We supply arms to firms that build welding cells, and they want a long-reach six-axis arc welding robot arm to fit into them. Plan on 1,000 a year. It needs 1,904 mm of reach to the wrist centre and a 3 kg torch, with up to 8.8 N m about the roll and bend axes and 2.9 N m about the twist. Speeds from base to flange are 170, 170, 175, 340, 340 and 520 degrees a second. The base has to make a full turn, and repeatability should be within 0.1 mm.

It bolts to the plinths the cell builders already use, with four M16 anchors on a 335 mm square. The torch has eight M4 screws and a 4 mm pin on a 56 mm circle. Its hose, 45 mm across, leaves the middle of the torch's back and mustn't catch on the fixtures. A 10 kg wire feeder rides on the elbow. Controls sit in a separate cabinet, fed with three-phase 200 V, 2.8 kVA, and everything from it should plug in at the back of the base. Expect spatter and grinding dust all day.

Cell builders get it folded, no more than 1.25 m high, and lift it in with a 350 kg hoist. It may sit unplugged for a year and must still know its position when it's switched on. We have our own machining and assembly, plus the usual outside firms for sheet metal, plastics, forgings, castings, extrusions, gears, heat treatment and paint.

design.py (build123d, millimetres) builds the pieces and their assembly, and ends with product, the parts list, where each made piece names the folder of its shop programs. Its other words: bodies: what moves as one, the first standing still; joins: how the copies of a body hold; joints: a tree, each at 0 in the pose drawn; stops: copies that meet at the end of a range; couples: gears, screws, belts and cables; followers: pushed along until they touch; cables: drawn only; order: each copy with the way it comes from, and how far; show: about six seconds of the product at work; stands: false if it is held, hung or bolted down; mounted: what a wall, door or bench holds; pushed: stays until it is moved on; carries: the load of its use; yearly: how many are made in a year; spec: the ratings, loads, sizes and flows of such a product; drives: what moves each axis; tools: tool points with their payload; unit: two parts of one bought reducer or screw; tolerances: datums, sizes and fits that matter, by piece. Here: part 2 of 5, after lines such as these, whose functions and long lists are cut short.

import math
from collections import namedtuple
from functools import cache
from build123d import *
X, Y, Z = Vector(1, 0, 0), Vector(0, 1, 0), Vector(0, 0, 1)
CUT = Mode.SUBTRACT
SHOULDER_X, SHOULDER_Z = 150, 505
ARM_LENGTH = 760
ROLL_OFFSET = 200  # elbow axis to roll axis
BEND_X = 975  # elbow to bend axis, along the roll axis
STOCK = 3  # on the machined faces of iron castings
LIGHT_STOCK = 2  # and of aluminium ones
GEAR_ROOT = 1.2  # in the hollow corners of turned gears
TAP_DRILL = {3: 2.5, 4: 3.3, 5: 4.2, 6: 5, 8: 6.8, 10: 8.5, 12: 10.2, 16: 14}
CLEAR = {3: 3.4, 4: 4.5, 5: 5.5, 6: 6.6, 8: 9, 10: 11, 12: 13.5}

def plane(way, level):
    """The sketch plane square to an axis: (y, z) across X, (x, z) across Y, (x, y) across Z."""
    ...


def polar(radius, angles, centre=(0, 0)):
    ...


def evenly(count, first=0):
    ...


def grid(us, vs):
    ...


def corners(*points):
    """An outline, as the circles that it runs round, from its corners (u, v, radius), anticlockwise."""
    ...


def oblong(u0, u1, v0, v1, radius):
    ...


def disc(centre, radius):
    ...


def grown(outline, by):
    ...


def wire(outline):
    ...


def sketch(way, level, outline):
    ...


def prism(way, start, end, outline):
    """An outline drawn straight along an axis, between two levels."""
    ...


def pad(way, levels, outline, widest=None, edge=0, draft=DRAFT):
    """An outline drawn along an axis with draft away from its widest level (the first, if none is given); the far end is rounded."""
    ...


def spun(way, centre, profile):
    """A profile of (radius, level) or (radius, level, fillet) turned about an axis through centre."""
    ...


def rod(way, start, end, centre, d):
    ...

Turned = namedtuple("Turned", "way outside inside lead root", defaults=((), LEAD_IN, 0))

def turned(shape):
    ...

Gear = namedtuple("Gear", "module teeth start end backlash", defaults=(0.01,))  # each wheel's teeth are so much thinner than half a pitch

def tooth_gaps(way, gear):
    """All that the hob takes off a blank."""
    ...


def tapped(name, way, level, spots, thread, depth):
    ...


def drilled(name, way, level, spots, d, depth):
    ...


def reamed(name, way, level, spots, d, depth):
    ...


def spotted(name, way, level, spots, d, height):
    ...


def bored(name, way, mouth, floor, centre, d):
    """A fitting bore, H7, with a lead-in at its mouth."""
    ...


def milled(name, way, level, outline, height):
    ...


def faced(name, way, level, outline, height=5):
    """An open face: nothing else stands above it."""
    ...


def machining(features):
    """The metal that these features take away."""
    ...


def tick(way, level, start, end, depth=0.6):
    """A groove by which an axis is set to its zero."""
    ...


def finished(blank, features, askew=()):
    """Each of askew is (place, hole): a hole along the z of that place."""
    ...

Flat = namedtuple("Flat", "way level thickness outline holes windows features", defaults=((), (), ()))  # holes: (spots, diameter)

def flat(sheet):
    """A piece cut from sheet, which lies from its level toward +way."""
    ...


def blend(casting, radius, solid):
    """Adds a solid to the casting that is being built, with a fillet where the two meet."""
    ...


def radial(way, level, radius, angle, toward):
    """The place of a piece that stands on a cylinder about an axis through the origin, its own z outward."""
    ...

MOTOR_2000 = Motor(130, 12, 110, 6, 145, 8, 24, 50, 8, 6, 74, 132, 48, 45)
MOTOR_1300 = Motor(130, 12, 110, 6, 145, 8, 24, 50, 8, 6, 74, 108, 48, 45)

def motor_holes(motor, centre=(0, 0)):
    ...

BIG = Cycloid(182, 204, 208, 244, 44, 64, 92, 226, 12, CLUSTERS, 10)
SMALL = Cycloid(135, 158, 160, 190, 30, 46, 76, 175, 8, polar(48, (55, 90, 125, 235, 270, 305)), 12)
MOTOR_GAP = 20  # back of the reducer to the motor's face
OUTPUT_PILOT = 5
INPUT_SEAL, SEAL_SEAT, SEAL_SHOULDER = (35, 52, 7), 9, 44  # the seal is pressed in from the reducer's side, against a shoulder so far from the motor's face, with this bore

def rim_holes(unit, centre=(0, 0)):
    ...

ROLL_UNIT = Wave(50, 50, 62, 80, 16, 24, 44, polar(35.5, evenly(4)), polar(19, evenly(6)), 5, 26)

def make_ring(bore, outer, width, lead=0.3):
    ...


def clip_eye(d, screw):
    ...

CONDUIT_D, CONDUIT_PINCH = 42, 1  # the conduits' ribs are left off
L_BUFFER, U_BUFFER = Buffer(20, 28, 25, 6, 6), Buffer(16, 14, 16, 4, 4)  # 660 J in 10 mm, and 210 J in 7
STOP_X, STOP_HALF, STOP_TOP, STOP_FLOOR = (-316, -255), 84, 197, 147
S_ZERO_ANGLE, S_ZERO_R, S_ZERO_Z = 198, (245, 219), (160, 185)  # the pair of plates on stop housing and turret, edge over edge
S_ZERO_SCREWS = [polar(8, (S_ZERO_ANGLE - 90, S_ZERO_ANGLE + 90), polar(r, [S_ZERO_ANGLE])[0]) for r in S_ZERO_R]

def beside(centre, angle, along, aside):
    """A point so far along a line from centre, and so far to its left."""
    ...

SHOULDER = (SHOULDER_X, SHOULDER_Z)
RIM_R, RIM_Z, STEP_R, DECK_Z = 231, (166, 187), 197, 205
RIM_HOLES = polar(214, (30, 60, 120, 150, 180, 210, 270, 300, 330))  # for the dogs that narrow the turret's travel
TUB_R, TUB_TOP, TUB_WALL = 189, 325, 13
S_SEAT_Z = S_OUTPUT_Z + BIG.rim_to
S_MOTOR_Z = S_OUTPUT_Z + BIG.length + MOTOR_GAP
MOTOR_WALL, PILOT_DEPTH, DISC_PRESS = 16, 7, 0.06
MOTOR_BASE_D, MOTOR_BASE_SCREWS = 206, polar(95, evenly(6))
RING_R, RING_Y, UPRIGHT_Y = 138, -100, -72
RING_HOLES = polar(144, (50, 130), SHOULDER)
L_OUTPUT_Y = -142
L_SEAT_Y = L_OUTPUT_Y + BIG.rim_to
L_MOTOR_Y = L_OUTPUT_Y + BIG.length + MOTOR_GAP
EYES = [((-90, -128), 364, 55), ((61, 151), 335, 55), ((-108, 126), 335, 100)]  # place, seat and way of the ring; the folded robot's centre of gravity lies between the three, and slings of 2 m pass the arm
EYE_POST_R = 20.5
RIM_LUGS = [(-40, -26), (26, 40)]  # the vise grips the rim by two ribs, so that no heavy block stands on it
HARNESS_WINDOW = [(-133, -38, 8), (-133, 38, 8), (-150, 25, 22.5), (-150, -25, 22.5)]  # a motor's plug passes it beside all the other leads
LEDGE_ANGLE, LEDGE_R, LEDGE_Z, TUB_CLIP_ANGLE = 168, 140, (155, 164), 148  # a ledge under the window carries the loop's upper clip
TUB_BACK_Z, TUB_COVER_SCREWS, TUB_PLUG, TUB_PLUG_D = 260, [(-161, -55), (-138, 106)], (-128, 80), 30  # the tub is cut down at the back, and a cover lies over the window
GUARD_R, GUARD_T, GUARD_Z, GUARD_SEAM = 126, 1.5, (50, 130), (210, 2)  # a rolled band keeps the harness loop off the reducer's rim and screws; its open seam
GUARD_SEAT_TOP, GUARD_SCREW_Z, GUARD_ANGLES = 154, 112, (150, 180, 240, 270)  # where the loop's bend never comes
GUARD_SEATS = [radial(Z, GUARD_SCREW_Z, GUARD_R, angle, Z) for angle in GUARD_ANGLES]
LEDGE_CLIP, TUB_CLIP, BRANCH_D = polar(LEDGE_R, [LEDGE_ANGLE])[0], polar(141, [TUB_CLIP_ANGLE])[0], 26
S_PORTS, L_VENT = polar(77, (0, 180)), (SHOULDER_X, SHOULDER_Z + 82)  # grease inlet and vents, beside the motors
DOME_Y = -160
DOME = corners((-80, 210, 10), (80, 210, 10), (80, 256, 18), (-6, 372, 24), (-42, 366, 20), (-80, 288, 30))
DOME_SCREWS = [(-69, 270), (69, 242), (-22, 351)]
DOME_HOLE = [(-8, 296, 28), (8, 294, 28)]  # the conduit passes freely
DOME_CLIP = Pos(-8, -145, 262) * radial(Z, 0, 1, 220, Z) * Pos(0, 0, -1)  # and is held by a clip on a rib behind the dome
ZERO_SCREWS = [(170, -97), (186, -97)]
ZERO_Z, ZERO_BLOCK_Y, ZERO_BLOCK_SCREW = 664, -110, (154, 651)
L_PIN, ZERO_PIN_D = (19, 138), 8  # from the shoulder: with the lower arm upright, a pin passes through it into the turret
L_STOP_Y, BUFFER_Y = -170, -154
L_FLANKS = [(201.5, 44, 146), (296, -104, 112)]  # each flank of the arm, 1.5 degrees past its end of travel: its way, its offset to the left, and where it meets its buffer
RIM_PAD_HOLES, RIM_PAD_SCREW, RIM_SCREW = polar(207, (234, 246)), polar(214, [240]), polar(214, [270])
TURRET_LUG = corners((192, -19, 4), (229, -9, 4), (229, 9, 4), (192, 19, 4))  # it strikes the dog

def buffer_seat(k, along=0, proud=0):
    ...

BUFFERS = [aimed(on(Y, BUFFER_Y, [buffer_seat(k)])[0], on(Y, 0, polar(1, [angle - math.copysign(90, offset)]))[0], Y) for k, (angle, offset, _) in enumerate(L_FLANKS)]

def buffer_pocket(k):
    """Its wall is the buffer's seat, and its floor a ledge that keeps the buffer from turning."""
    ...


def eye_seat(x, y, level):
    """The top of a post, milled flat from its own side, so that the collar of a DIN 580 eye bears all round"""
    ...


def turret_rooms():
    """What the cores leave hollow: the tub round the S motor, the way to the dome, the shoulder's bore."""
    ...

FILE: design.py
@cache
def turret_casting():
    low, high = RIM_Z
    hub = S_SEAT_Z - STOCK
    with BuildPart() as turret:
        add(spun(Z, (0, 0), [(100, S_MOTOR_Z - STOCK), (101.5, hub), (128, hub), (131, 183), (138, 190), (173, 190), (180, 183), (182, low), (RIM_R, low), (RIM_R - 0.6, high, 5), (STEP_R + 1, high, 5), (STEP_R, DECK_Z, 8), (85, DECK_Z), (85, S_MOTOR_Z - STOCK)]))
        tub = spun(Z, (0, 0), [(0, DECK_Z - 1), (TUB_R, DECK_Z - 1), (TUB_R - 5, TUB_TOP, 26), (0, TUB_TOP)])
        add(tub & pad(Z, [DECK_Z - 2, TUB_TOP + 1], corners((-220, DOME_Y + 1, 6), (-30, DOME_Y + 1, 6), (-30, RING_Y + 1, 6), (220, RING_Y + 1, 6), (220, 220, 6), (-220, 220, 6))))
        add(prism(Y, DOME_Y - 10, UPRIGHT_Y + 2, corners((-220, TUB_BACK_Z, 1), (-124, TUB_BACK_Z, 8), (-90, 335, 1), (-220, 335, 1))), mode=CUT)
        add(pad(Y, [UPRIGHT_Y, RING_Y], [(-120, 225, 22), (140, 225, 22), (*SHOULDER, RING_R), (*RING_HOLES[0], 17), (SHOULDER_X, SHOULDER_Z + 20, 130), (*RING_HOLES[1], 17)], edge=5))
        blend(turret, 6, spun(Y, SHOULDER, [(0, UPRIGHT_Y - 2), (130, UPRIGHT_Y - 2), (128, L_MOTOR_Y - 8, 10), (96, L_MOTOR_Y - 8), (94, L_MOTOR_Y + STOCK), (0, L_MOTOR_Y + STOCK)]))
        add(prism(X, 140, 156, corners((-80, 290, 2), (85, 290, 2), (85, 322, 10), (-40, 396, 8), (-80, 396, 2))))
        add(prism(X, 118, 152, corners((-126, 198, 2), (-90, 198, 2), (-90, 372, 2), (-103, 372, 8))))
        blend(turret, 2.5, pad(Y, [RING_Y + 6, DOME_Y - STOCK], grown(DOME, 1.5)))
        add(pad(Y, [UPRIGHT_Y + 2, ZERO_BLOCK_Y], oblong(116, 196, 625, ZERO_Z + STOCK, 5), edge=3))
        add(pad(Y, [UPRIGHT_Y + 2, -92], oblong(118, 140, 650, ZERO_Z + 16, 4), edge=2))
        add([pad(Y, [UPRIGHT_Y - 2, L_MOTOR_Y + 1], oblong(126, 186, 622, 646, 5)), *[pad(Z, [high - 1, DECK_Z + 10], oblong(*lug, 180, 225, 3)) for lug in RIM_LUGS]])  # chucking lugs
        add(pad(Y, [UPRIGHT_Y + 2, -97], oblong(204, 226, 622, 648, 4), edge=2))
        block = [buffer_seat(0, -18, STOCK), buffer_seat(0, 20, STOCK), polar(202, [238], SHOULDER)[0], buffer_seat(1, 22, STOCK), buffer_seat(1, -22, STOCK)]
        blend(turret, 4, prism(Y, RING_Y + 4, L_STOP_Y, corners(*[(*corner, 4) for corner in block])))
        add(pad(Y, [RING_Y + 4, RING_Y - 24], oblong(86, 112, 262, 290, 8), edge=4))
        blend(turret, 1.5, pad(Z, [low + 1, STOP_FLOOR + 2], TURRET_LUG))
        blend(turret, 2.5, pad(Z, [high - 1, high + 4], [(*spot, 14) for spot in polar(211, (232, 248))], edge=2))
        add([pad(Z, [high + 3, S_ZERO_Z[1]], disc(spot, 20), draft=10) for spot in polar(S_ZERO_R[1] + 4, (S_ZERO_ANGLE, -S_ZERO_ANGLE))], mode=CUT)
        add(turret_rooms(), mode=CUT)
        add(rod(Z, hub, TUB_TOP - TUB_WALL, (0, 0), 178), mode=CUT)
        add(prism(Z, GUARD_SEAT_TOP - 4, DECK_Z + 10, HARNESS_WINDOW), mode=CUT)
        add(prism(Z, *LEDGE_Z, [(*polar(r, [LEDGE_ANGLE])[0], 9) for r in (120, LEDGE_R)]))
        add([pad(Z, [DECK_Z + 40, level + STOCK], disc(eye, EYE_POST_R), edge=2) for eye, level, _ in EYES])
        add(prism(Z, TUB_BACK_Z - 12, TUB_BACK_Z, corners((-163, -80, 3), (-126, -80, 3), (-126, -64, 3), (-156, -48, 6), (-174, -48, 3))))
        add(prism(Z, TUB_BACK_Z - 12, TUB_BACK_Z, disc(TUB_COVER_SCREWS[1], 8)))
    return turret.part


def motor_pilot(face, centre):
    """It runs through the wall, and is cut from the reducer's side along with the reducer's pilot, so that the two are in line."""
    return bored("motor pilot", -Y, face - MOTOR_WALL, face + STOCK + 1, centre, MOTOR_1300.pilot)


TURRET_FEATURES = [
    tapped("travel dogs", Z, RIM_Z[1], RIM_HOLES, 8, RIM_Z[1] - RIM_Z[0] + 3),
    drilled("transport bracket", -Y, RING_Y, RING_HOLES, CLEAR[8], UPRIGHT_Y - RING_Y + 2),
    faced("reducer seat", -Z, S_SEAT_Z, disc((0, 0), 135)),
    bored("reducer pilot", -Z, S_SEAT_Z, S_MOTOR_Z - MOTOR_WALL, (0, 0), BIG.body),
    bored("seat of the motor base", -Z, S_MOTOR_Z - MOTOR_WALL, S_MOTOR_Z, (0, 0), MOTOR_BASE_D),
    tapped("S reducer", -Z, S_SEAT_Z, rim_holes(BIG), 12, 23),
    tapped("motor base", -Z, S_MOTOR_Z, MOTOR_BASE_SCREWS, 6, 13),
    tapped("limit switch dog", Z, RIM_Z[1] + 4, RIM_PAD_HOLES + RIM_PAD_SCREW, 6, 12),
    tapped("S zero plate", Z, S_ZERO_Z[1], S_ZERO_SCREWS[1], 5, 10),
    tapped("branch clip", Z, DECK_Z, [TUB_CLIP], 6, 18),
    tapped("harness clip", Z, LEDGE_Z[1], [LEDGE_CLIP], 6, 11),
    tapped("tub cover", Z, TUB_BACK_Z, TUB_COVER_SCREWS, 4, 9),
    spotted("reducer flange", -Y, L_SEAT_Y, [SHOULDER], 250, 34),
    bored("reducer pilot", -Y, L_SEAT_Y, L_MOTOR_Y - MOTOR_WALL, SHOULDER, BIG.body),
    motor_pilot(L_MOTOR_Y, SHOULDER),
    *map(buffer_pocket, (0, 1)),
    tapped("L reducer", -Y, L_SEAT_Y, rim_holes(BIG, SHOULDER), 12, 23),
    milled("dome face", -Y, DOME_Y, grown(DOME, 3), 4),
    tapped("dome", -Y, DOME_Y, DOME_SCREWS, 6, 13),
    reamed("zero pin", -Y, ZERO_BLOCK_Y, [(SHOULDER_X + L_PIN[0], SHOULDER_Z + L_PIN[1])], ZERO_PIN_D, 14),
    tapped("screw in the zero block", -Y, ZERO_BLOCK_Y, [ZERO_BLOCK_SCREW], 4, 10),
    spotted("motor face", Y, L_MOTOR_Y, [SHOULDER], 196, 4),
    tapped("L motor", Y, L_MOTOR_Y, motor_holes(MOTOR_2000, SHOULDER), 8, MOTOR_WALL + 3),
    tapped("grease vent", Y, L_MOTOR_Y, [L_VENT], 6, MOTOR_WALL + 3),
    milled("zero mark", -Y, UPRIGHT_Y + 4, oblong(142, 212, ZERO_Z, ZERO_Z + 24, 9), 46),
    tapped("zero mark", Z, ZERO_Z, ZERO_SCREWS, 5, 10),
    *[eye_seat(*eye, level) for eye, level, _ in EYES],
    *[tapped("lifting eye", Z, level, [eye], 12, 24) for eye, level, _ in EYES],
]
TURRET_ASKEW = [(place, tapped("loop guard, conduit clip, buffers", Z, 0, [(0, 0)], 6, 12)) for place in (*GUARD_SEATS, DOME_CLIP, *BUFFERS)]
TUB_COVER = Flat(Z, TUB_BACK_Z, 2, [(-133, -59, 5), (-108, -5, 10), (-106, 82, 8), (-131, 108, 5), (*polar(180.1, [143])[0], 5), (0, 0, 185), (*polar(180.1, [199])[0], 5)],
                 [(TUB_COVER_SCREWS, CLEAR[4]), ([TUB_PLUG], TUB_PLUG_D)])


def make_turret():
    with BuildPart() as turret:
        add(finished(turret_casting(), TURRET_FEATURES, TURRET_ASKEW))
        with Locations((0, 0, S_SEAT_Z)):
            add(make_ring(2 * GUARD_R, 2 * GUARD_R + 20, GUARD_SEAT_TOP - S_SEAT_Z, 0), mode=CUT)
    return turret.part


def make_loop_guard():
    seam, gap = GUARD_SEAM
    with BuildPart() as guard:
        with BuildSketch(Plane.XZ.rotated((0, 0, seam + gap / 2))), Locations((GUARD_R, GUARD_Z[0])):
            Rectangle(GUARD_T, GUARD_Z[1] - GUARD_Z[0], align=Align.MIN)
        revolve(axis=Axis.Z, revolution_arc=360 - gap)
        with Locations(*GUARD_SEATS):
            Cylinder(CLEAR[6] / 2, 4 * GUARD_T, mode=CUT)
    return guard.part


def make_tub_cover():
    return flat(TUB_COVER)


# The S motor stands on a disc, which is drawn tight into a step of the reducer's bore; its top is z = 0
MOTOR_BASE = Turned(Z, [(MOTOR_BASE_D + DISC_PRESS, -MOTOR_WALL, 0)], [(INPUT_SEAL[1], -MOTOR_WALL, -SEAL_SEAT), (SEAL_SHOULDER, -SEAL_SEAT, -PILOT_DEPTH), (MOTOR_1300.pilot, -PILOT_DEPTH, 0)])
MOTOR_BASE_FEATURES = [
    spotted("screw heads", -Z, 7 - MOTOR_WALL, MOTOR_BASE_SCREWS, 11, 7),
    drilled("screws", -Z, 7 - MOTOR_WALL, MOTOR_BASE_SCREWS, CLEAR[6], 11),
    tapped("S motor", -Z, -MOTOR_WALL, motor_holes(MOTOR_1300), 8, MOTOR_WALL + 3),
    tapped("grease inlet and vent", -Z, -MOTOR_WALL, S_PORTS, 6, MOTOR_WALL + 3),
]


def make_motor_base():
    return finished(turned(MOTOR_BASE), MOTOR_BASE_FEATURES)


# On L and U the seal sits in a ring, which is pressed into the motor's pilot from the grease side, up to its collar; z = 0 is the motor's face
SEAL_CARRIER = Turned(Z, [(MOTOR_1300.pilot + DISC_PRESS, PILOT_DEPTH, MOTOR_WALL), (MOTOR_1300.pilot + 6, MOTOR_WALL, MOTOR_WALL + 2)], [(SEAL_SHOULDER, PILOT_DEPTH, SEAL_SEAT), (INPUT_SEAL[1], SEAL_SEAT, MOTOR_WALL + 2)])


def make_seal_carrier():
    return finished(turned(SEAL_CARRIER), [])


DOME_WALL, DOME_SEAT = 4.5, DOME_Y - 5


def dome_shell(inset):
    """The dome's outside, or the room in it: its face follows the turret's round."""
    drum = Rot(0, 0, 90) * spun(Z, (0, 0), [(0, 200), (STEP_R - inset, 200), (STEP_R - 7 - inset, 380), (0, 380)])
    shell = pad(Y, [DOME_Y + LIGHT_STOCK, -205], grown(DOME, -inset), draft=3) & drum
    return shell.fillet(7 - inset, shell.faces().sort_by(Axis.Y)[0].edges())


def dome_scallop(screw, radius):
    away = (Vector(screw) - Vector(0, 265)).normalized() * 25
    return [(*screw, radius), (screw[0] + away.X, screw[1] + away.Y, radius + 6)]


@cache
def dome_casting():
    with BuildPart() as dome:
        add(dome_shell(0))
        add(dome_shell(DOME_WALL).cut(*[pad(Y, [-205, DOME_Y + 3], dome_scallop(spot, 13.5), draft=3) for spot in DOME_SCREWS]), mode=CUT)
        add([pad(Y, [-205, DOME_SEAT], dome_scallop(spot, 9), draft=3) for spot in DOME_SCREWS], mode=CUT)
        add(pad(Y, [-205, -180], DOME_HOLE, draft=3), mode=CUT)
    return dome.part


DOME_FEATURES = [
    faced("joint face", Y, DOME_Y, oblong(-90, 90, 200, 385, 5)),
    drilled("screws", Y, DOME_Y, DOME_SCREWS, CLEAR[6], 7),
]


def make_cable_dome():
    return finished(dome_casting(), DOME_FEATURES)


# ================================================================ lower arm
ELBOW_AT = (-ARM_LENGTH, 0)
HUB_R, HUB_IN, HUB_FACE = 118, -114, -178
KNEE_R, KNEE_IN, KNEE_FLOOR, KNEE_OUT = 88, -122, -160, -174
U_OUTPUT_Y = -130
CHANNEL_Y, CHANNEL_FLOOR = -268, -181
BEAM = [  # x, inner face, outer face below and above, bottom, top
    (-30, -116, -172, -172, -52, 106), (-100, -118, -222, -222, -44, 100), (-165, -158, -271, -271, -41, 97), (-200, -169, -271, -271, -40, 96), (-508, -174, -271, -271, -41, 95),
    (-540, -170, -254, -271, -44, 95), (-605, -150, -200, -252, -56, 95), (-680, -124, -200, -214, -74, 91), (-760, -123, -176, -180, -86, 86)]
ARM_PAD, ARM_PAD_Y = (-292, -246, 60, 93), -150  # on the beam's inner face
KNEE_POCKET = corners((-672, -60, 10), (-570, -33, 10), (-570, 79, 10), (-672, 78, 10))
ARM_COVER_SCREWS = [(-517, 76), (-498, -25), (-205, 80), (-220, -24)]
CLAMPS, CLAMP_SPAN, CLAMP_Y = [(-205, 30), (-500, 27)], 62, -221
BOX_WEB, BOX_WINDOWS, BOX_WINDOW_D = (-212, -219), [(-260, 27), (-352, 27), (-445, 27)], 36  # a second web closes the channel to a box against twist; its core leaves by the windows
ARM_EARTH, U_PIN, U_PIN_TURN = (-300, 62), (128, 22), 15  # with the arms 15 degrees apart, a pin passes through the knee into the elbow housing: radius, angle
ARM_TIES = grid((-235, -325, -400, -470), (-5,)) + grid((-235, -400, -470), (60,))  # holes that bolt it to the mill's plate, and later take the harness's ties
ARM_PLUGS = [(42, -33), (-ARM_LENGTH - 33, 0)]
U_ZERO_ANGLE, U_ZERO_Y = 146, -176
U_ZERO = polar(79, [U_ZERO_ANGLE], ELBOW_AT)[0]
U_ZERO_SCREWS = polar(8, (U_ZERO_ANGLE - 90, U_ZERO_ANGLE + 90), U_ZERO)
U_STOP, U_STOP_TURN = (116, -156, 111), 8.5  # where the elbow housing meets its buffer, from the elbow, with the two at this angle: 1.5 degrees past the end of travel
U_BUFFER_AT = Vector(U_STOP[0] - ARM_LENGTH, U_STOP[1], U_STOP[2] - U_BUFFER.height)
CLAMP_SCREWS = [(u, v + side * CLAMP_SPAN / 2) for u, v in CLAMPS for side in (-1, 1)]


def beam_section(x, inner, low, high, bottom, top, radius=6):
    lean = lambda y: (HUB_IN - y) * math.tan(math.radians(1.2))
    return plane(X, x) * wire(corners((low, bottom + lean(low), radius), (inner, bottom + lean(inner), radius), (inner, top - lean(inner), radius), (high, top - lean(high), radius)))


@cache
def lower_arm_casting():
    with BuildPart() as arm:
        add(spun(Y, (0, 0), [(0, HUB_IN + STOCK), (HUB_R + 1, HUB_IN + STOCK), (HUB_R, HUB_FACE + 18, 8), (HUB_R - 18, HUB_FACE, 8), (0, HUB_FACE)]))
        blend(arm, 6, Solid.make_loft([beam_section(*row) for row in BEAM], ruled=True))
        add(spun(Y, ELBOW_AT, [(0, KNEE_IN + STOCK), (KNEE_R + 1, KNEE_IN + STOCK), (KNEE_R - 0.5, KNEE_OUT, 5), (0, KNEE_OUT)]))
        add(pad(Y, [-280, CHANNEL_FLOOR], corners((-20, -32, 8), (-20, 93, 8), (-165, 82, 60), (-590, 80, 12), (-590, -36, 12), (-520, -25, 100), (-165, -25, 100)), draft=1.5), mode=CUT)
        add(pad(Y, [-280, KNEE_FLOOR - 8], KNEE_POCKET), mode=CUT)
        add(pad(Y, [-230, KNEE_FLOOR - STOCK], [(*ELBOW_AT, 76), (-698, -52, 10), (-698, 66, 10)], edge=4), mode=CUT)
        add([pad(Y, [HUB_FACE + 2, CHANNEL_Y - STOCK], [(u, v, 12), (u, v + math.copysign(3, v), 11)]) for u, v in ARM_COVER_SCREWS])
        add([pad(Y, [HUB_FACE + 2, CLAMP_Y - STOCK], [(u, v + side * 52, 10) for side in (-1, 1)]) for u, v in CLAMPS])
        add(prism(Y, *BOX_WEB, oblong(CLAMPS[1][0], CLAMPS[0][0], -30, 86, 1)))
        add([pad(Y, [BOX_WEB[1] - 1, BOX_WEB[0] + 1], disc(window, BOX_WINDOW_D / 2)) for window in BOX_WINDOWS], mode=CUT)
        add(pad(Y, [BOX_WEB[1] + 1, CLAMP_Y - STOCK], [(*ARM_EARTH, 9), (ARM_EARTH[0], 82, 9)]))  # the earth boss runs into the wall, which feeds it
        add(pad(Y, [L_STOP_Y - 2, -122], oblong(-164, -120, -L_FLANKS[0][1], -28, 4), edge=2, draft=0.5))
        add(pad(Y, [-170, -140], oblong(U_BUFFER_AT.X - 12, U_BUFFER_AT.X + 12, 84, U_BUFFER_AT.Z + STOCK, 3), edge=2))
        add(pad(Y, [KNEE_FLOOR - 6, -171], oblong(-674, -650, -38, 62, 6), edge=1.5))
        add(pad(Y, [KNEE_FLOOR - 6, -180], oblong(-674, -648, -58, -33, 4), edge=2))
        add(pad(Y, [-179, -185], disc((-659, -43), 5), edge=1.5))
        add(pad(Y, [KNEE_FLOOR + 2, U_ZERO_Y - 2], [(*screw, 7.5) for screw in U_ZERO_SCREWS]))
        blend(arm, 4, pad(Y, [-180, ARM_PAD_Y], oblong(*ARM_PAD, 6), edge=3))
        add(prism(Z, 86, 110, oblong(-532, -498, -194, -150, 3)), mode=CUT)
        add(pad(Y, [HUB_IN + 4, L_OUTPUT_Y + OUTPUT_PILOT + STOCK], disc((0, 0), 104)), mode=CUT)
    return arm.part


LOWER_ARM_FEATURES = [
    drilled("fixture holes", -Y, BOX_WEB[1], ARM_TIES, 8, 51),
    faced("shoulder hub", Y, HUB_IN, disc((0, 0), HUB_R + 4)),
    spotted("room for the reducer", Y, L_OUTPUT_Y + OUTPUT_PILOT, [(0, 0)], 214, 24),
    bored("shoulder pilot", Y, L_OUTPUT_Y + OUTPUT_PILOT, L_OUTPUT_Y, (0, 0), BIG.output),
    spotted("elbow hub", Y, U_OUTPUT_Y + OUTPUT_PILOT, [ELBOW_AT], 216, 8),
    bored("elbow pilot", Y, U_OUTPUT_Y + OUTPUT_PILOT, U_OUTPUT_Y, ELBOW_AT, SMALL.output),
    milled("grease channel to the shoulder reducer's bore", Y, L_OUTPUT_Y - 2, [(0, 0, 7), (*ARM_PLUGS[0], 7)], 2),
    milled("grease channel to the elbow reducer's bore", Y, U_OUTPUT_Y - 2, [(*ELBOW_AT, 7), (*ARM_PLUGS[1], 7)], 2),
    milled("buffer seat", Y, U_BUFFER_AT.Y - U_BUFFER.width / 2, oblong(U_BUFFER_AT.X - 24, U_BUFFER_AT.X + 24, U_BUFFER_AT.Z, U_BUFFER_AT.Z + 20, 9), 26),
    tapped("buffer", Z, U_BUFFER_AT.Z, [tuple(U_BUFFER_AT)[:2]], 4, 10),
    faced("cover face", -Y, CHANNEL_Y, oblong(-570, -150, -55, 110, 5)),
    spotted("shoulder screw seats", -Y, HUB_FACE + 1, BIG.spots, 18, 24),
    drilled("shoulder screws", -Y, HUB_FACE + 1, BIG.spots, CLEAR[10], 38),
    spotted("elbow screw seats", -Y, KNEE_FLOOR, [ELBOW_AT], 124, 5),
    drilled("elbow screws", -Y, KNEE_FLOOR, [(u - ARM_LENGTH, v) for u, v in SMALL.spots], CLEAR[12], 33),
    spotted("grease plug seat", -Y, HUB_FACE + 1, ARM_PLUGS[:1], 14, 3),
    tapped("shoulder grease port", -Y, HUB_FACE + 1, ARM_PLUGS[:1], 6, 12),
    drilled("shoulder grease way", -Y, HUB_FACE + 1, ARM_PLUGS[:1], TAP_DRILL[6], 38),
    tapped("elbow grease port", -Y, KNEE_FLOOR, ARM_PLUGS[1:], 6, 12),
    drilled("elbow grease way", -Y, KNEE_FLOOR, ARM_PLUGS[1:], TAP_DRILL[6], 33),
    tapped("cover", -Y, CHANNEL_Y, ARM_COVER_SCREWS, 6, 13),
    *[milled("clamp seat", -Y, CLAMP_Y, oblong(u - 16, u + 16, v - 41, v + 41, 9), 52) for u, v in CLAMPS],
    tapped("conduit clamps", -Y, CLAMP_Y, CLAMP_SCREWS, 5, 11),
    spotted("earth seat", -Y, CLAMP_Y, [ARM_EARTH], 22, 4),
    tapped("earth screw", -Y, CLAMP_Y, [ARM_EARTH], 4, 11),
    reamed("L zero pin", -Y, CHANNEL_FLOOR, [(-L_PIN[1], L_PIN[0])], ZERO_PIN_D, 44),
    reamed("U zero pin", -Y, KNEE_FLOOR - 8, polar(U_PIN[0], U_PIN[1:], ELBOW_AT), ZERO_PIN_D, 35),
    spotted("zero mark", -Y, U_ZERO_Y, [U_ZERO], 38, 4),
    tapped("zero mark", -Y, U_ZERO_Y, U_ZERO_SCREWS, 5, 10),
]


def make_lower_arm():
    return finished(lower_arm_casting(), LOWER_ARM_FEATURES)


ARM_COVER = Flat(Y, CHANNEL_Y - 2, 2, corners((-518, -35, 8), (-178, -34, 8), (-163, 91, 8), (-538, 89, 8)), [(ARM_COVER_SCREWS, CLEAR[6])])


def make_arm_cover():
    return flat(ARM_COVER)


# A saddle of bent strip pinches each conduit's end on a rib across the channel
SADDLE_T, SADDLE_W, SADDLE_R, SADDLE_END, SADDLE_H = 1.5, 16, 1.5, 38, CONDUIT_D - CONDUIT_PINCH


def make_conduit_clamp():
    t, half = SADDLE_T, CONDUIT_D / 2
    inner = [(SADDLE_END, 0), (half, 0), (half, SADDLE_H), (-half, SADDLE_H), (-half, 0), (-SADDLE_END, 0)]
    outer = [(-SADDLE_END, t), (-half - t, t), (-half - t, SADDLE_H + t), (half + t, SADDLE_H + t), (half + t, t), (SADDLE_END, t)]
    with BuildPart() as clamp:
        with BuildSketch(Plane.XZ) as section:
            Polygon(*(inner + outer)[::-1], align=None)
            fillet(section.vertices().filter_by(lambda v: abs(v.X) < SADDLE_END - 1 and min(abs(v.Y - t), abs(v.Y - SADDLE_H)) < 0.01), SADDLE_R)
            fillet(section.vertices().filter_by(lambda v: (round(abs(v.X), 2), round(v.Y, 2)) in ((half, 0), (half + t, SADDLE_H + t))), SADDLE_R + t)
        extrude(amount=SADDLE_W / 2, both=True)
        add([rod(Z, 0, t, (side * CLAMP_SPAN / 2, 0), CLEAR[5]) for side in (-1, 1)], mode=CUT)
    return clamp.part


# ================================================================ elbow housing
ROLL = (0, ROLL_OFFSET)
BARREL_R, BARREL_Y, ELBOW_PARTING = 105, (-117, 32), -32
U_SEAT_Y = U_OUTPUT_Y + SMALL.rim_to
U_MOTOR_Y = U_OUTPUT_Y + SMALL.length + MOTOR_GAP
CASE_BACK, GEAR_PLATE_X, GEAR_PLATE_T, CASE_FRONT, NOSE_X = 100, 142, 10, 186, 192
ROLL_GEAR_TEETH, ROLL_PINION_TEETH = Gear(1.5, 104, 148, 162, 0.03), Gear(1.5, 60, 148, 163, 0.03)
ROLL_CENTRES = 1.5 * (ROLL_GEAR_TEETH.teeth + ROLL_PINION_TEETH.teeth) / 2
LOBE_ANGLE = -18
LOBE = polar(ROLL_CENTRES, [LOBE_ANGLE], ROLL)[0]
ROLL_BEARING, ROLL_BEARING_X = (110, 145, 15), 179  # RB11015; it stands proud of the nose, and centres the retainer
BEARING_FRONT, CLAMP_GAP = ROLL_BEARING_X + ROLL_BEARING[2], 0.2  # the gap lets retainer and gear bear on the rings alone
NOSE_R = 92
RETAINER_SCREWS = polar(81, evenly(6))
ELBOW_FIXTURE = [(u, v + ROLL_OFFSET) for u, v in RETAINER_SCREWS[1::2]]  # three of the retainer's holes run through, and bolt the nose to the mill's plate
GEAR_PLATE_SCREWS = polar(90, (45, 95, 145, 195, 245, 285), ROLL) + polar(56, (50, -18, -86), LOBE)
# The gear plate swings about a dowel; an eccentric pin sets the pinion into the gear until the play is gone, and the screws lock it
PLATE_PIVOT, PLATE_ECCENTRIC = polar(90, (70, 265), ROLL)
ECCENTRIC_D, ECCENTRIC_DEPTH, ECCENTRIC_THROW = 8, 8, 0.3
PLATE_BOSS_R, PLATE_BOSS_X = 7.5, 163  # cast bosses round the gear plate's blind threads
TOP_WEB_R, TOP_WEB_Y = 107, (-26, 59)  # joins the top pad to the case behind it, over the gear plate's dowel
BACK_SCREWS = polar(107, (50, 110, 170, 230, 298), ROLL) + polar(67.5, (45, -20, -85), LOBE)
SIDE_Y, SIDE_OUT = -200, -252
SIDE = corners((150, 86, 6), (187, 106, 8), (187, 272, 7), (110, 272, 7), (110, 150, 20))
SIDE_SCREWS = [(179, 264), (118, 264), (178, 113)]
BRACKET = corners((-166, 90, 6), (-166, 68, 6), (-85, -5, 10), (-30, 0, 6), (-30, 90, 6))
BRACKET_Y, BRACKET_TOP = (-50, -15), 88
BRACKET_HOLES = [(-150, -32), (-95, -32)]
LEAD_HOLE, GROMMET_HOLE = (42, 138), 32  # the leads of the U and R motors leave the back cover here, and their in-line plugs pass the bare hole
ELBOW_CLIP, ELBOW_CLIP_ANGLE = (126, 155), -40  # holds the conduit's end in the side box
BARREL_PAD_ANGLE = 62
BARREL_PAD = radial(Y, -106, BARREL_R + 2, BARREL_PAD_ANGLE, Y)
BARREL_PAD_SCREWS = [(0, -7), (0, 7)]
CASE_PLUG, CASE_PLUG_Z = (156, -64), 283
U_VENT, R_VENT_X, PIN_PRESS, PIN_SLIP = (0, 72), 179, 5.98, 6.03
LUG, LUG_Y = (-121, 0), -111
FRONT_SCREW, FRONT_SCREW_X = (-90, 70), 185


def twin(big, small, waist=12):
    """The outline round the roll axis and the pinion's lobe."""
    a, b = big + waist, small + waist
    spread = math.degrees(math.acos((a * a + ROLL_CENTRES ** 2 - b * b) / (2 * a * ROLL_CENTRES)))
    below, above = polar(a + 0.01, (LOBE_ANGLE - spread - 0.02, LOBE_ANGLE + spread + 0.02), ROLL)
    return [(*ROLL, big), (*below, -waist + 0.1), (*LOBE, small), (*above, -waist + 0.1)]


def elbow_rooms():
    """What the cores leave hollow: cable room, gear room, bearing bore, side box and the pocket under the gears."""
    s = LIGHT_STOCK
    return [prism(X, CASE_BACK - 10, GEAR_PLATE_X - s, twin(97, 63)), pad(X, [GEAR_PLATE_X - 3, 168], twin(83.5, 50.5, 15), edge=3, draft=1), *[rod(X, GEAR_PLATE_X - 3, 168, spot, 16) for spot in ELBOW_FIXTURE], rod(X, 160, NOSE_X + 10, ROLL, 132),
            prism(Y, SIDE_Y - 10, -110, corners((150, 112, 8), (170, 122, 8), (179, 150, 10), (179, 250, 10), (165, 264, 8), (130, 264, 8), (117, 250, 8), (117, 152, 20))) - rod(Y, SIDE_Y - 11, SIDE_Y + 22, ELBOW_CLIP, 20),
            prism(Y, -120, -80, oblong(112, 131, 165, 235, 7)),
            prism(X, 132, 176, corners((-174, 113, 5), (-113, 96, 8), (-91, 59, 8), (-70, 59, 3), (-70, 85, 3), (-98, 104, 8), (-112, 130, 4), (-174, 130, 4))),
            prism(Y, -84, 110, corners((116, 30, 8), (146, 26, 8), (177, 60, 8), (177, 88, 8), (112, 88, 8)))]

@cache
def elbow_casting():
    s, (near, far) = LIGHT_STOCK, BARREL_Y
    with BuildPart() as housing:
        add(spun(Y, (0, 0), [(0, near), (BARREL_R - 2.5, near, 2), (BARREL_R - 2, near + 16), (BARREL_R - 0.5, near + 18), (BARREL_R + 1, ELBOW_PARTING), (BARREL_R - 0.6, far, 4), (0, far)]))
        add(pad(X, [CASE_BACK - s, GEAR_PLATE_X + 6], twin(117, 73, 25), edge=8))
        add(pad(X, [GEAR_PLATE_X, CASE_FRONT - 6], twin(NOSE_R + 1, 60, 25), edge=8))
        add(spun(X, ROLL, [(0, GEAR_PLATE_X + 4), (NOSE_R + 2, GEAR_PLATE_X + 4), (NOSE_R, NOSE_X + s), (0, NOSE_X + s)]))
        add(pad(Y, [98, ELBOW_PARTING, -104], corners((60, -50, 20), (150, 10, 40), (CASE_FRONT + 1.5, 52, 20), (CASE_FRONT + 1.5, 190, 10), (CASE_BACK + 3, 190, 10), (CASE_BACK + 3, 74, 12), (50, 74, 10)), ELBOW_PARTING, 8, 1.2))
        add(pad(Y, [-60, SIDE_Y - s], grown(SIDE, 2), draft=0.8))
        add(prism(X, 120, CASE_FRONT - 1, corners((-185, 104, 2), (-122, 87, 10), (-100, 48, 10), (-80, 48, 2), (-80, 120, 2), (-185, 120, 2))))
        add(Rot(0, U_STOP_TURN, 0) * prism(Y, U_STOP[1] - 11, U_STOP[1] + 11, oblong(U_STOP[0] - 13, U_STOP[0] + 13, U_STOP[2], U_STOP[2] + 13, 2)))
        blend(housing, 6, pad(Z, [255, 311], oblong(150, 174, -29, 62, 5), edge=2))
        add(rod(X, GEAR_PLATE_X, 156, ROLL, 2 * TOP_WEB_R) & prism(Z, 255, 320, oblong(130, 170, *TOP_WEB_Y, 1)))
        add([pad(X, [GEAR_PLATE_X, PLATE_BOSS_X], disc(spot, PLATE_BOSS_R), edge=3) for spot in GEAR_PLATE_SCREWS])
        add(pad(Z, [255, CASE_PLUG_Z + s], disc(CASE_PLUG, 10)))
        add(BARREL_PAD * pad(Z, [-7, 0], oblong(-8, 8, -16, 16, 3), edge=1))
        add(pad(Y, [ELBOW_PARTING, LUG_Y - s], [(*LUG, 12), (-100, 0, 16)]))
        add(pad(Y, [BRACKET_Y[1], ELBOW_PARTING, BRACKET_Y[0]], BRACKET, ELBOW_PARTING, 2))
        add(pad(Y, [BRACKET_Y[0] - 1, ELBOW_PARTING - 1], corners((-160, 75, 4), (-104, 28, 6), (-88, 75, 6)), draft=3), mode=CUT)
        add(elbow_rooms(), mode=CUT)
        add(spun(Y, (0, 0), [(0, near - 1), (95.5, near - 1), (94.5, U_SEAT_Y - s), (78, U_SEAT_Y - s), (77, U_MOTOR_Y - MOTOR_WALL - s), (MOTOR_1300.pilot / 2 - s, U_MOTOR_Y - MOTOR_WALL - s), (MOTOR_1300.pilot / 2 - s - 0.5, U_MOTOR_Y + s), (93, U_MOTOR_Y + s, 4), (95.5, far + 1), (120, far + 1), (120, 110), (0, 110)]) - prism(Y, far, 120, oblong(106, 200, -130, 300, 1)) - prism(Y, far, 120, oblong(-50, 200, 104, 300, 1)), mode=CUT)
    return housing.part


ELBOW_ASKEW = [(BARREL_PAD, tapped("pad on the barrel", Z, 0, BARREL_PAD_SCREWS, 4, 7))]
ELBOW_FEATURES = [
    spotted("reducer flange", -Y, U_SEAT_Y, [(0, 0)], 194, 36),
    bored("reducer pilot", -Y, U_SEAT_Y, U_MOTOR_Y - MOTOR_WALL, (0, 0), SMALL.body),
    motor_pilot(U_MOTOR_Y, (0, 0)),
    tapped("U reducer", -Y, U_SEAT_Y, rim_holes(SMALL), 8, 22),
    faced("side box", -Y, SIDE_Y, oblong(100, 200, 75, 285, 5)),
    tapped("side cover, conduit clip", -Y, SIDE_Y, SIDE_SCREWS + [ELBOW_CLIP], 5, 12),
    reamed("U zero pin", -Y, -104, polar(U_PIN[0], [U_PIN[1] - U_PIN_TURN]), ZERO_PIN_D, 14),
    spotted("motor face", Y, U_MOTOR_Y, [(0, 0)], 176, 3),
    tapped("U motor", Y, U_MOTOR_Y, motor_holes(MOTOR_1300), 8, MOTOR_WALL + 3),
    tapped("elbow grease vent", Y, U_MOTOR_Y, [U_VENT], 6, MOTOR_WALL + 3),
    faced("nose", X, NOSE_X, disc(ROLL, NOSE_R + 4)),
    bored("roll bearing", X, NOSE_X, ROLL_BEARING_X, ROLL, ROLL_BEARING[1]),
    tapped("retainer", X, NOSE_X, [(u, v + ROLL_OFFSET) for u, v in RETAINER_SCREWS], 5, 12),
    drilled("fixture holes", X, NOSE_X, ELBOW_FIXTURE, TAP_DRILL[5], 26),
    spotted("vent seat", X, R_VENT_X, [LOBE], 22, 3),
    tapped("roll grease vent, and way to the wave generator's screw", X, R_VENT_X, [LOBE], 12, 15),
    spotted("seat of the front screw", X, FRONT_SCREW_X, [FRONT_SCREW], 14, 3),
    tapped("front screw", X, FRONT_SCREW_X, [FRONT_SCREW], 6, 11),
    milled("back", -X, CASE_BACK, twin(121, 77, 20), 4),
    milled("seat of the gear plate", -X, GEAR_PLATE_X, twin(96.8, 62.8), 4),
    tapped("gear plate", -X, GEAR_PLATE_X, GEAR_PLATE_SCREWS, 5, 12),
    reamed("gear plate's pivot", -X, GEAR_PLATE_X, [PLATE_PIVOT], PIN_PRESS, 8),
    reamed("eccentric pin", -X, GEAR_PLATE_X, [PLATE_ECCENTRIC], ECCENTRIC_D, ECCENTRIC_DEPTH),
    tapped("back cover", -X, CASE_BACK, BACK_SCREWS, 4, 10),
    spotted("transport lug", -Y, LUG_Y, [LUG], 22, 12),
    tapped("transport lug", -Y, LUG_Y, [LUG], 10, 23),
    spotted("grease plug seat", Z, CASE_PLUG_Z, [CASE_PLUG], 22, 20),
    tapped("grease port", Z, CASE_PLUG_Z, [CASE_PLUG], 8, 13),
    drilled("grease way", Z, CASE_PLUG_Z, [CASE_PLUG], TAP_DRILL[8], 36),
    milled("feeder bracket", Z, BRACKET_TOP, oblong(-180, -70, -62, -3, 9), 4),
    tapped("wire feeder", Z, BRACKET_TOP, BRACKET_HOLES, 8, 10),
]


def make_elbow_housing():
    return finished(elbow_casting(), ELBOW_FEATURES, ELBOW_ASKEW)


SIDE_WALL, SIDE_SEAT = 4, SIDE_Y - 10
EAR = oblong(98, 135, 198, 254, 5)
USER_SOCKET, USER_X = (-227, 226), 101
CONDUIT_MOUTH = (SIDE_Y - clip_eye(CONDUIT_D, 5).Z, (132, 114), 216)  # y, place, and the angle at which the conduit leaves


def conduit_mouth():
    y, mouth, angle = CONDUIT_MOUTH
    notch = [(*beside(mouth, angle, along, side * (CONDUIT_D / 2 + 4)), 3.5) for along, side in ((-13, -1), (11, -1), (11, 1), (-13, 1))]
    return pad(Y, [SIDE_Y + LIGHT_STOCK + 1, y - CONDUIT_D / 2 - 1], corners(*notch), draft=3.5)


@cache
def side_cover_casting():
    rim = SIDE_Y + LIGHT_STOCK
    with BuildPart() as cover:
        add(pad(Y, [rim, SIDE_OUT], SIDE, edge=4))
        add(pad(Y, [rim, SIDE_OUT + 0.5], EAR, edge=3))
        room = pad(Y, [rim, SIDE_OUT + SIDE_WALL], grown(SIDE, -SIDE_WALL)).fuse(pad(Y, [rim, SIDE_OUT + SIDE_WALL + 0.5], oblong(105, 130, 203, 249, 3)))
        add(room.cut(*[pad(Y, [SIDE_OUT, rim + 1], disc(spot, 12.5)) for spot in SIDE_SCREWS]), mode=CUT)
        add([pad(Y, [SIDE_OUT - 1, SIDE_SEAT - 1], [(u, v, 7.5), (u + math.copysign(12, u - 150), v + math.copysign(12, v - 200), 18)]) for u, v in SIDE_SCREWS], mode=CUT)
        add(conduit_mouth(), mode=CUT)
    return cover.part


USER_SCREWS = [(USER_SOCKET[0] + a, USER_SOCKET[1] + b) for a, b in grid((-13.5, 13.5), (-13.5, 13.5))]
SIDE_COVER_FEATURES = [
    faced("joint face", Y, SIDE_Y, oblong(90, 200, 75, 285, 5)),
    spotted("screw seats", -Y, SIDE_SEAT, SIDE_SCREWS, 11, 2),
    drilled("screws", -Y, SIDE_SEAT, SIDE_SCREWS, CLEAR[5], 12),
    milled("socket seat", -X, USER_X, oblong(-262, -190, 190, 262, 9), 4),
    drilled("user socket", -X, USER_X, [USER_SOCKET], 24, 10),
    tapped("user socket", -X, USER_X, USER_SCREWS, 3, 8),
]


def make_side_cover():
    return finished(side_cover_casting(), SIDE_COVER_FEATURES)


def make_user_socket():
    """Round socket with a square flange, under its dust cap."""
    with BuildPart() as socket:
        add(prism(Z, 0, 3, oblong(-17.5, 17.5, -17.5, 17.5, 3)))
        add(spun(Z, (0, 0), [(0, -14), (11.5, -14), (11.5, 1), (15.5, 1), (15.5, 16, 4), (0, 16)]))
        add([rod(Z, 0, 3, (u - USER_SOCKET[0], v - USER_SOCKET[1]), CLEAR[3]) for u, v in USER_SCREWS], mode=CUT)
    return socket.part


# ---------------------------------------------------------------- roll drive, about the roll axis
BACK_SEAL, FRONT_SEAL = (80, 100, 10), (130, 142, 7)
SHAFT_BORE, SHAFT_TAIL, TUBE_X = 68, 129, 214
LINER, LINER_X, HOSE_WAY = (50, 2), (103, 504), 52  # the torch's hose runs in a liner tube, and the wrist leads outside it
TAIL_CLIP_R, TAIL_CLIP_ANGLE, LEAD_BUNDLE = 37, 0, 15
ROLL_MOTOR_X = ROLL_PINION_TEETH.start - ROLL_UNIT.length
PIN_LINE = math.degrees(math.atan2(PLATE_ECCENTRIC[1] - PLATE_PIVOT[1], PLATE_ECCENTRIC[0] - PLATE_PIVOT[0]))
GEAR_PLATE = Flat(X, GEAR_PLATE_X - GEAR_PLATE_T, GEAR_PLATE_T, twin(96, 62, 13), [], [], [
    drilled("screws", -X, GEAR_PLATE_X - GEAR_PLATE_T, GEAR_PLATE_SCREWS, CLEAR[5], GEAR_PLATE_T + 1),
    bored("back seal", -X, GEAR_PLATE_X - GEAR_PLATE_T, GEAR_PLATE_X + 0.5, ROLL, BACK_SEAL[1]),
    bored("roll reducer", -X, GEAR_PLATE_X - GEAR_PLATE_T, GEAR_PLATE_X + 0.5, LOBE, ROLL_UNIT.body),
    reamed("pivot", -X, GEAR_PLATE_X - GEAR_PLATE_T, [PLATE_PIVOT], PIN_SLIP, GEAR_PLATE_T + 1),
    milled("slot of the eccentric pin", -X, GEAR_PLATE_X + 0.5, [(*end, 3.02) for end in polar(2 * ECCENTRIC_THROW, (PIN_LINE, PIN_LINE + 180), PLATE_ECCENTRIC)], GEAR_PLATE_T + 1),
    tapped("roll reducer", -X, GEAR_PLATE_X - GEAR_PLATE_T, [(LOBE[0] + u, LOBE[1] + v) for u, v in ROLL_UNIT.rim_spots], 4, GEAR_PLATE_T + 2)])
BACK_COVER = Flat(X, CASE_BACK - 2, 2, twin(114, 72, 26), [(BACK_SCREWS, CLEAR[4]), ([ROLL], HOSE_WAY), ([LEAD_HOLE], GROMMET_HOLE)], [oblong(LOBE[0] - 31, LOBE[0] + 31, LOBE[1] - 31, LOBE[1] + 31, 3)])
GEAR_SCREWS, TUBE_SCREWS = polar(47.5, evenly(4, 45)), polar(47.5, [a + b for a in evenly(4) for b in (-15, 15)])
GEAR_SEAT_X, GEAR_WEB_X, TUBE_PILOT = 168, 156, 76
SHAFT_STEP = GEAR_SEAT_X + CLAMP_GAP
ROLL_SHAFT = Turned(X, [(BACK_SEAL[0] - 0.01, SHAFT_TAIL, SHAFT_STEP), (ROLL_BEARING[0] - 0.01, SHAFT_STEP, BEARING_FRONT), (121, BEARING_FRONT, 197), (FRONT_SEAL[0] - 0.03, 197, TUBE_X), (TUBE_PILOT - 0.03, TUBE_X, TUBE_X + 4)], [(SHAFT_BORE, SHAFT_TAIL, TUBE_X + 4)], 0.8)
ROLL_SHAFT_FEATURES = [
    drilled("tube screws", X, TUBE_X, TUBE_SCREWS, CLEAR[6], TUBE_X - GEAR_SEAT_X + 2),
    tapped("gear", -X, SHAFT_STEP, GEAR_SCREWS, 6, 12),
    tapped("lead clip", -X, SHAFT_TAIL, polar(TAIL_CLIP_R, [TAIL_CLIP_ANGLE]), 3, 8),
]
ROLL_GEAR = Turned(X, [(1.5 * (ROLL_GEAR_TEETH.teeth + 2), ROLL_GEAR_TEETH.start, ROLL_GEAR_TEETH.end), (121, ROLL_GEAR_TEETH.end, ROLL_BEARING_X)],
                   [(112, ROLL_GEAR_TEETH.start, GEAR_WEB_X), (BACK_SEAL[0], GEAR_WEB_X, GEAR_SEAT_X), (ROLL_BEARING[0] + 0.5, GEAR_SEAT_X, ROLL_BEARING_X)], root=GEAR_ROOT)
ROLL_GEAR_FEATURES = [drilled("screws", -X, GEAR_WEB_X, GEAR_SCREWS + TUBE_SCREWS, CLEAR[6], 14)]
PINION_WEB_X = 156
ROLL_PINION = Turned(X, [(1.5 * (ROLL_PINION_TEETH.teeth + 2), ROLL_PINION_TEETH.start, ROLL_PINION_TEETH.end)], [(ROLL_UNIT.pilot, ROLL_PINION_TEETH.start, PINION_WEB_X), (52, PINION_WEB_X, ROLL_PINION_TEETH.end)], root=GEAR_ROOT)
ROLL_PINION_FEATURES = [drilled("screws", X, PINION_WEB_X, ROLL_UNIT.spots, CLEAR[5], 10)]
RETAINER_BACK = NOSE_X + CLAMP_GAP
RETAINER = Turned(X, [(176, RETAINER_BACK, 204), (152, 204, 212)], [(ROLL_BEARING[1] + 0.06, RETAINER_BACK, BEARING_FRONT), (134, BEARING_FRONT, 204.5), (FRONT_SEAL[1], 204.5, 212)])
RETAINER_SEAT = 198
RETAINER_HOLES = drilled("screws", X, RETAINER.outside[0][2], RETAINER_SCREWS, CLEAR[5], 13)
RETAINER_FEATURES = [*[milled("screw scallop", X, RETAINER_SEAT, [(u, v, 5.5), (1.2 * u, 1.2 * v, 5.5)], 15) for u, v in RETAINER_SCREWS], tick(X, RETAINER.outside[0][2], (0, 79), (0, 88))]
# The eccentric pin's shank lies below z = 0; a spanner turns it by two flats
ECCENTRIC = Turned(Z, [(ECCENTRIC_D - 0.02, -ECCENTRIC_DEPTH, GEAR_PLATE_T + 5)], lead=0.3)
ECCENTRIC_HEAD = disc((ECCENTRIC_THROW, 0), 3)
ECCENTRIC_FLATS = [milled("flat", Z, GEAR_PLATE_T + 1, oblong(-7, 7, *sorted((side * 2, side * 9)), 3), 5) for side in (-1, 1)]


def make_gear_plate():
    return flat(GEAR_PLATE)


def make_eccentric_pin():
    with BuildPart() as pin:
        add(turned(ECCENTRIC))
        extrude(sketch(Z, -0.05, disc((0, 0), ECCENTRIC_D)) - sketch(Z, -0.05, ECCENTRIC_HEAD), GEAR_PLATE_T + 6, dir=Z, mode=CUT)
        add(machining(ECCENTRIC_FLATS), mode=CUT)
    return pin.part


def make_hose_liner():
    d, wall = LINER
    with BuildPart() as liner:
        with BuildSketch(plane(X, LINER_X[0])):
            Circle(d / 2)
            Circle(d / 2 - wall, mode=CUT)
        extrude(amount=LINER_X[1] - LINER_X[0])
    return liner.part


def make_back_cover():
    return flat(BACK_COVER)


def make_roll_shaft():
    return finished(turned(ROLL_SHAFT), ROLL_SHAFT_FEATURES)


def geared(shape, gear, features=()):
    """The rings are hobbed last, on their finished bores, in quenched and tempered steel, and no heat follows that could warp them; only the solid leg pinion is hardened; no flank is ground"""
    with BuildPart() as wheel:
        add(finished(turned(shape), features))
        add(tooth_gaps(shape.way, gear), mode=CUT)
    return wheel.part


def make_roll_gear():
    return geared(ROLL_GEAR, ROLL_GEAR_TEETH, ROLL_GEAR_FEATURES)


def make_roll_pinion():
    return geared(ROLL_PINION, ROLL_PINION_TEETH, ROLL_PINION_FEATURES)


def make_roll_retainer():
    return finished(turned(RETAINER), [RETAINER_HOLES, *RETAINER_FEATURES])


# ================================================================ tube
FORK_X, TUBE_HALF, TUBE_TOP, TUBE_WALL, FLANGE_R = 506, 59, 66, 6, 64
LID_SCREWS = grid((305, 395, 483), (-47, 47))
FORK_SCREWS, FORK_LOW_SCREWS = polar(54, (50, 70, 90, 110, 130)), [(-31, -44), (31, -44)]
FORK_PINS = [(-44, 0), (44, 0)]
TORCH_BORE, LEAD_WAY = 52, oblong(-19, 19, -54, -34, 8)  # the wrist motors' plugs pass this slot beside the other leads
LINER_SEAT, LINER_BOSS, LINER_BOSS_Z = LINER[0] + 0.4, (467, 0), 36  # a set screw under the lid holds the liner
LEAD_CLIP, LEAD_CLIP_Z = (400, 30), -44  # a driver reaches its screw beside the liner


def tube_section(inset):
    h = TUBE_HALF - inset
    return corners((1.8 - h, TUBE_TOP + LIGHT_STOCK - 1.5 - 2 * inset, 7 - inset / 2), (-h, -22 + inset / 3, 12), (-42 + inset / 2, -50 + inset, 8), (42 - inset / 2, -50 + inset, 8), (h, -22 + inset / 3, 12), (h - 1.8, TUBE_TOP + LIGHT_STOCK - 1.5 - 2 * inset, 7 - inset / 2))


def tube_rooms():
    boss = prism(X, LINER_BOSS[0] - 8, 490, oblong(-10, 10, 15, LINER_BOSS_Z, 3))
    return [prism(X, 238, 484, tube_section(TUBE_WALL)) - boss, prism(X, 248, 484, oblong(-29, 29, -65, -20, 6)) - prism(Z, -66, LEAD_CLIP_Z, disc(LEAD_CLIP, 7)), prism(Z, 40, 80, oblong(290, 474, -39, 39, 12)),
            rod(X, 200, 520, (0, 0), LINER_SEAT - 2 * LIGHT_STOCK), prism(X, 200, 240, oblong(-17, 17, -35.5, -15, 8)), prism(X, 480, 520, LEAD_WAY)]


@cache
def tube_casting():
    s = LIGHT_STOCK
    with BuildPart() as tube:
        body = prism(X, 222, 500, tube_section(0))
        add(body.fillet(3, body.faces().sort_by(Axis.X)[0].edges() + body.faces().sort_by(Axis.X)[-1].edges()))
        add(pad(Z, [-30, -72], oblong(240, 498, -37, 37, 10), edge=7))
        add(pad(Z, [55, TUBE_TOP + s], oblong(262, 497, -55, 55, 6)))
        add(spun(X, (0, 0), [(0, TUBE_X - s), (FLANGE_R, TUBE_X - s), (FLANGE_R, 236), (54, 246), (0, 246)]))
        add(spun(X, (0, 0), [(0, 474), (54, 474), (FLANGE_R, 484), (FLANGE_R, FORK_X + s), (0, FORK_X + s)]))
        add(prism(X, 223, 266, corners((-54, 58, 1), (54, 58, 1), (54, 65, 3), (0, 76, 40), (-54, 65, 3))))
        blend(tube, 2.5, pad(Z, [70, 79], oblong(232, 252, -10, 10, 3), edge=1))
        add(pad(Z, [55, 76], oblong(495, 505, -22, 22, 3), edge=1))
        add(pad(Z, [-70, -77], disc((428, -20), 6), edge=1))
        add(tube_rooms(), mode=CUT)
    return tube.part


TUBE_FEATURES = [
    faced("shaft flange", -X, TUBE_X, disc((0, 0), 70)),
    bored("shaft pilot", -X, TUBE_X, TUBE_X + 5, (0, 0), TUBE_PILOT),
    tapped("roll shaft", -X, TUBE_X, TUBE_SCREWS, 6, 15),
    spotted("rear seat of the liner", -X, 239, [(0, 0)], LINER_SEAT, 25),
    faced("fork flange", X, FORK_X, disc((0, 0), 70)),
    tapped("fork", X, FORK_X, FORK_SCREWS + FORK_LOW_SCREWS, 6, 15),
    reamed("fork pins", X, FORK_X, FORK_PINS, PIN_PRESS, 9),
    spotted("front seat of the liner", X, LINER_BOSS[0] - 9, [(0, 0)], LINER_SEAT, FORK_X - LINER_BOSS[0] + 9),
    milled("lid face", Z, TUBE_TOP, oblong(268, 493, -70, 70, 9), 4),
    tapped("lid", Z, TUBE_TOP, LID_SCREWS, 4, 8),
    tapped("liner's set screw", Z, LINER_BOSS_Z, [LINER_BOSS], 5, 13),
    tapped("lead clip", Z, LEAD_CLIP_Z, [LEAD_CLIP], 4, 8),
    tick(Z, 79, (232, 0), (243, 0), 1),
]
TUBE_LID = Flat(Z, TUBE_TOP, 1.5, oblong(270, 491, -54, 54, 4), [(LID_SCREWS, CLEAR[4])])


def make_tube():
    return finished(tube_casting(), TUBE_FEATURES)


def make_tube_lid():
    return flat(TUBE_LID)


# ================================================================ fork
BEND = (BEND_X, 0)
CHEEK_R, CHEEK_IN, FAR_IN, SEAM_Y, COVER_Y, CHEEK_FLOOR = 48, 47, 62, 74, 92, 56
CHEEK_BACK, CHEEK_KNEE = (562, -42), 668
CHEEK = [(*CHEEK_BACK, CHEEK_R), (CHEEK_KNEE - 15, CHEEK_BACK[1] + 200 - CHEEK_R, 200), (*BEND, CHEEK_R), (CHEEK_KNEE - 15, CHEEK_BACK[1] + 200 + CHEEK_R, -200)]
CRANK_RAMP = corners((776, 51, 1), (1040, 51, 1), (1040, 80, 1), (876, 80, 1))  # the pocket's floor over the twist cheek's crank, whose wall thickens evenly toward the solid tip
COVER_SCREWS = [(519.5, -42), (619, 0.5), (725, 8.5), (821, 21.5), (921, 35), (1018.5, 6), (936, -48), (833, -62), (737, -75), (630, -84.5)]
ROOT_R, ROOT_X, ROOT_WALL = 66, 554, 526
BELT_PITCH, BELT_W, BELT_Y, MOTOR_Z = 4.5, 6, 79, -51
Belt = namedtuple("Belt", "teeth motor driven")
BEND_BELT, TWIST_BELT = Belt(158, 22, 22), Belt(207, 14, 40)
TWIST_BEARING, TWIST_BEARING_Y, BEARING_FLOAT = (50, 65, 7), 64, 0.4  # the reducer's bearing locates the wrist, so this one's outer ring is free each way
RING_SEAT_Y = TWIST_BEARING_Y + TWIST_BEARING[2] + BEARING_FLOAT
RACE_SCREWS = polar(36.5, evenly(4, 45), BEND)
BEND_OUTPUT_Y = -42
PLATE_SLOTS = [(-30, -13), (-30, 13), (30, 0)]  # the front screw stands between the belt's two runs
MOTOR_BOX_X, DRIVER_WAY = (702, 709), 14  # the box's front wall, with a plugged hole in line with each lower root screw
MOTOR_PLATE_T, BELT_SET = 5, 3  # the plates slide so far each way, to fit and tighten the belts
CHEEK_SCREW, CHEEK_SCREW_Z = (BEND_X, -54), CHEEK_R
FORK_FIXTURE, FIXTURE_D = [(624, MOTOR_Z), (765, -38)], 8  # two bolts through both cheeks hold it on the mill's plate; the front hole is then plugged


def pitch_radius(teeth):
    return teeth * BELT_PITCH / (2 * math.pi)


def belt_centres(belt):
    r0, r1, span = pitch_radius(belt.motor), pitch_radius(belt.driven), belt.teeth * BELT_PITCH / 2
    for _ in range(20):
        slant = math.asin((r1 - r0) / span)
        span = (belt.teeth * BELT_PITCH - r0 * (math.pi - 2 * slant) - r1 * (math.pi + 2 * slant)) / (2 * math.cos(slant))
    return span


BEND_MOTOR, TWIST_MOTOR = [(BEND_X - math.sqrt(belt_centres(belt) ** 2 - MOTOR_Z ** 2), MOTOR_Z) for belt in (BEND_BELT, TWIST_BELT)]


def plate_screws(motor):
    return [(motor[0] + u, motor[1] + v) for u, v in PLATE_SLOTS]
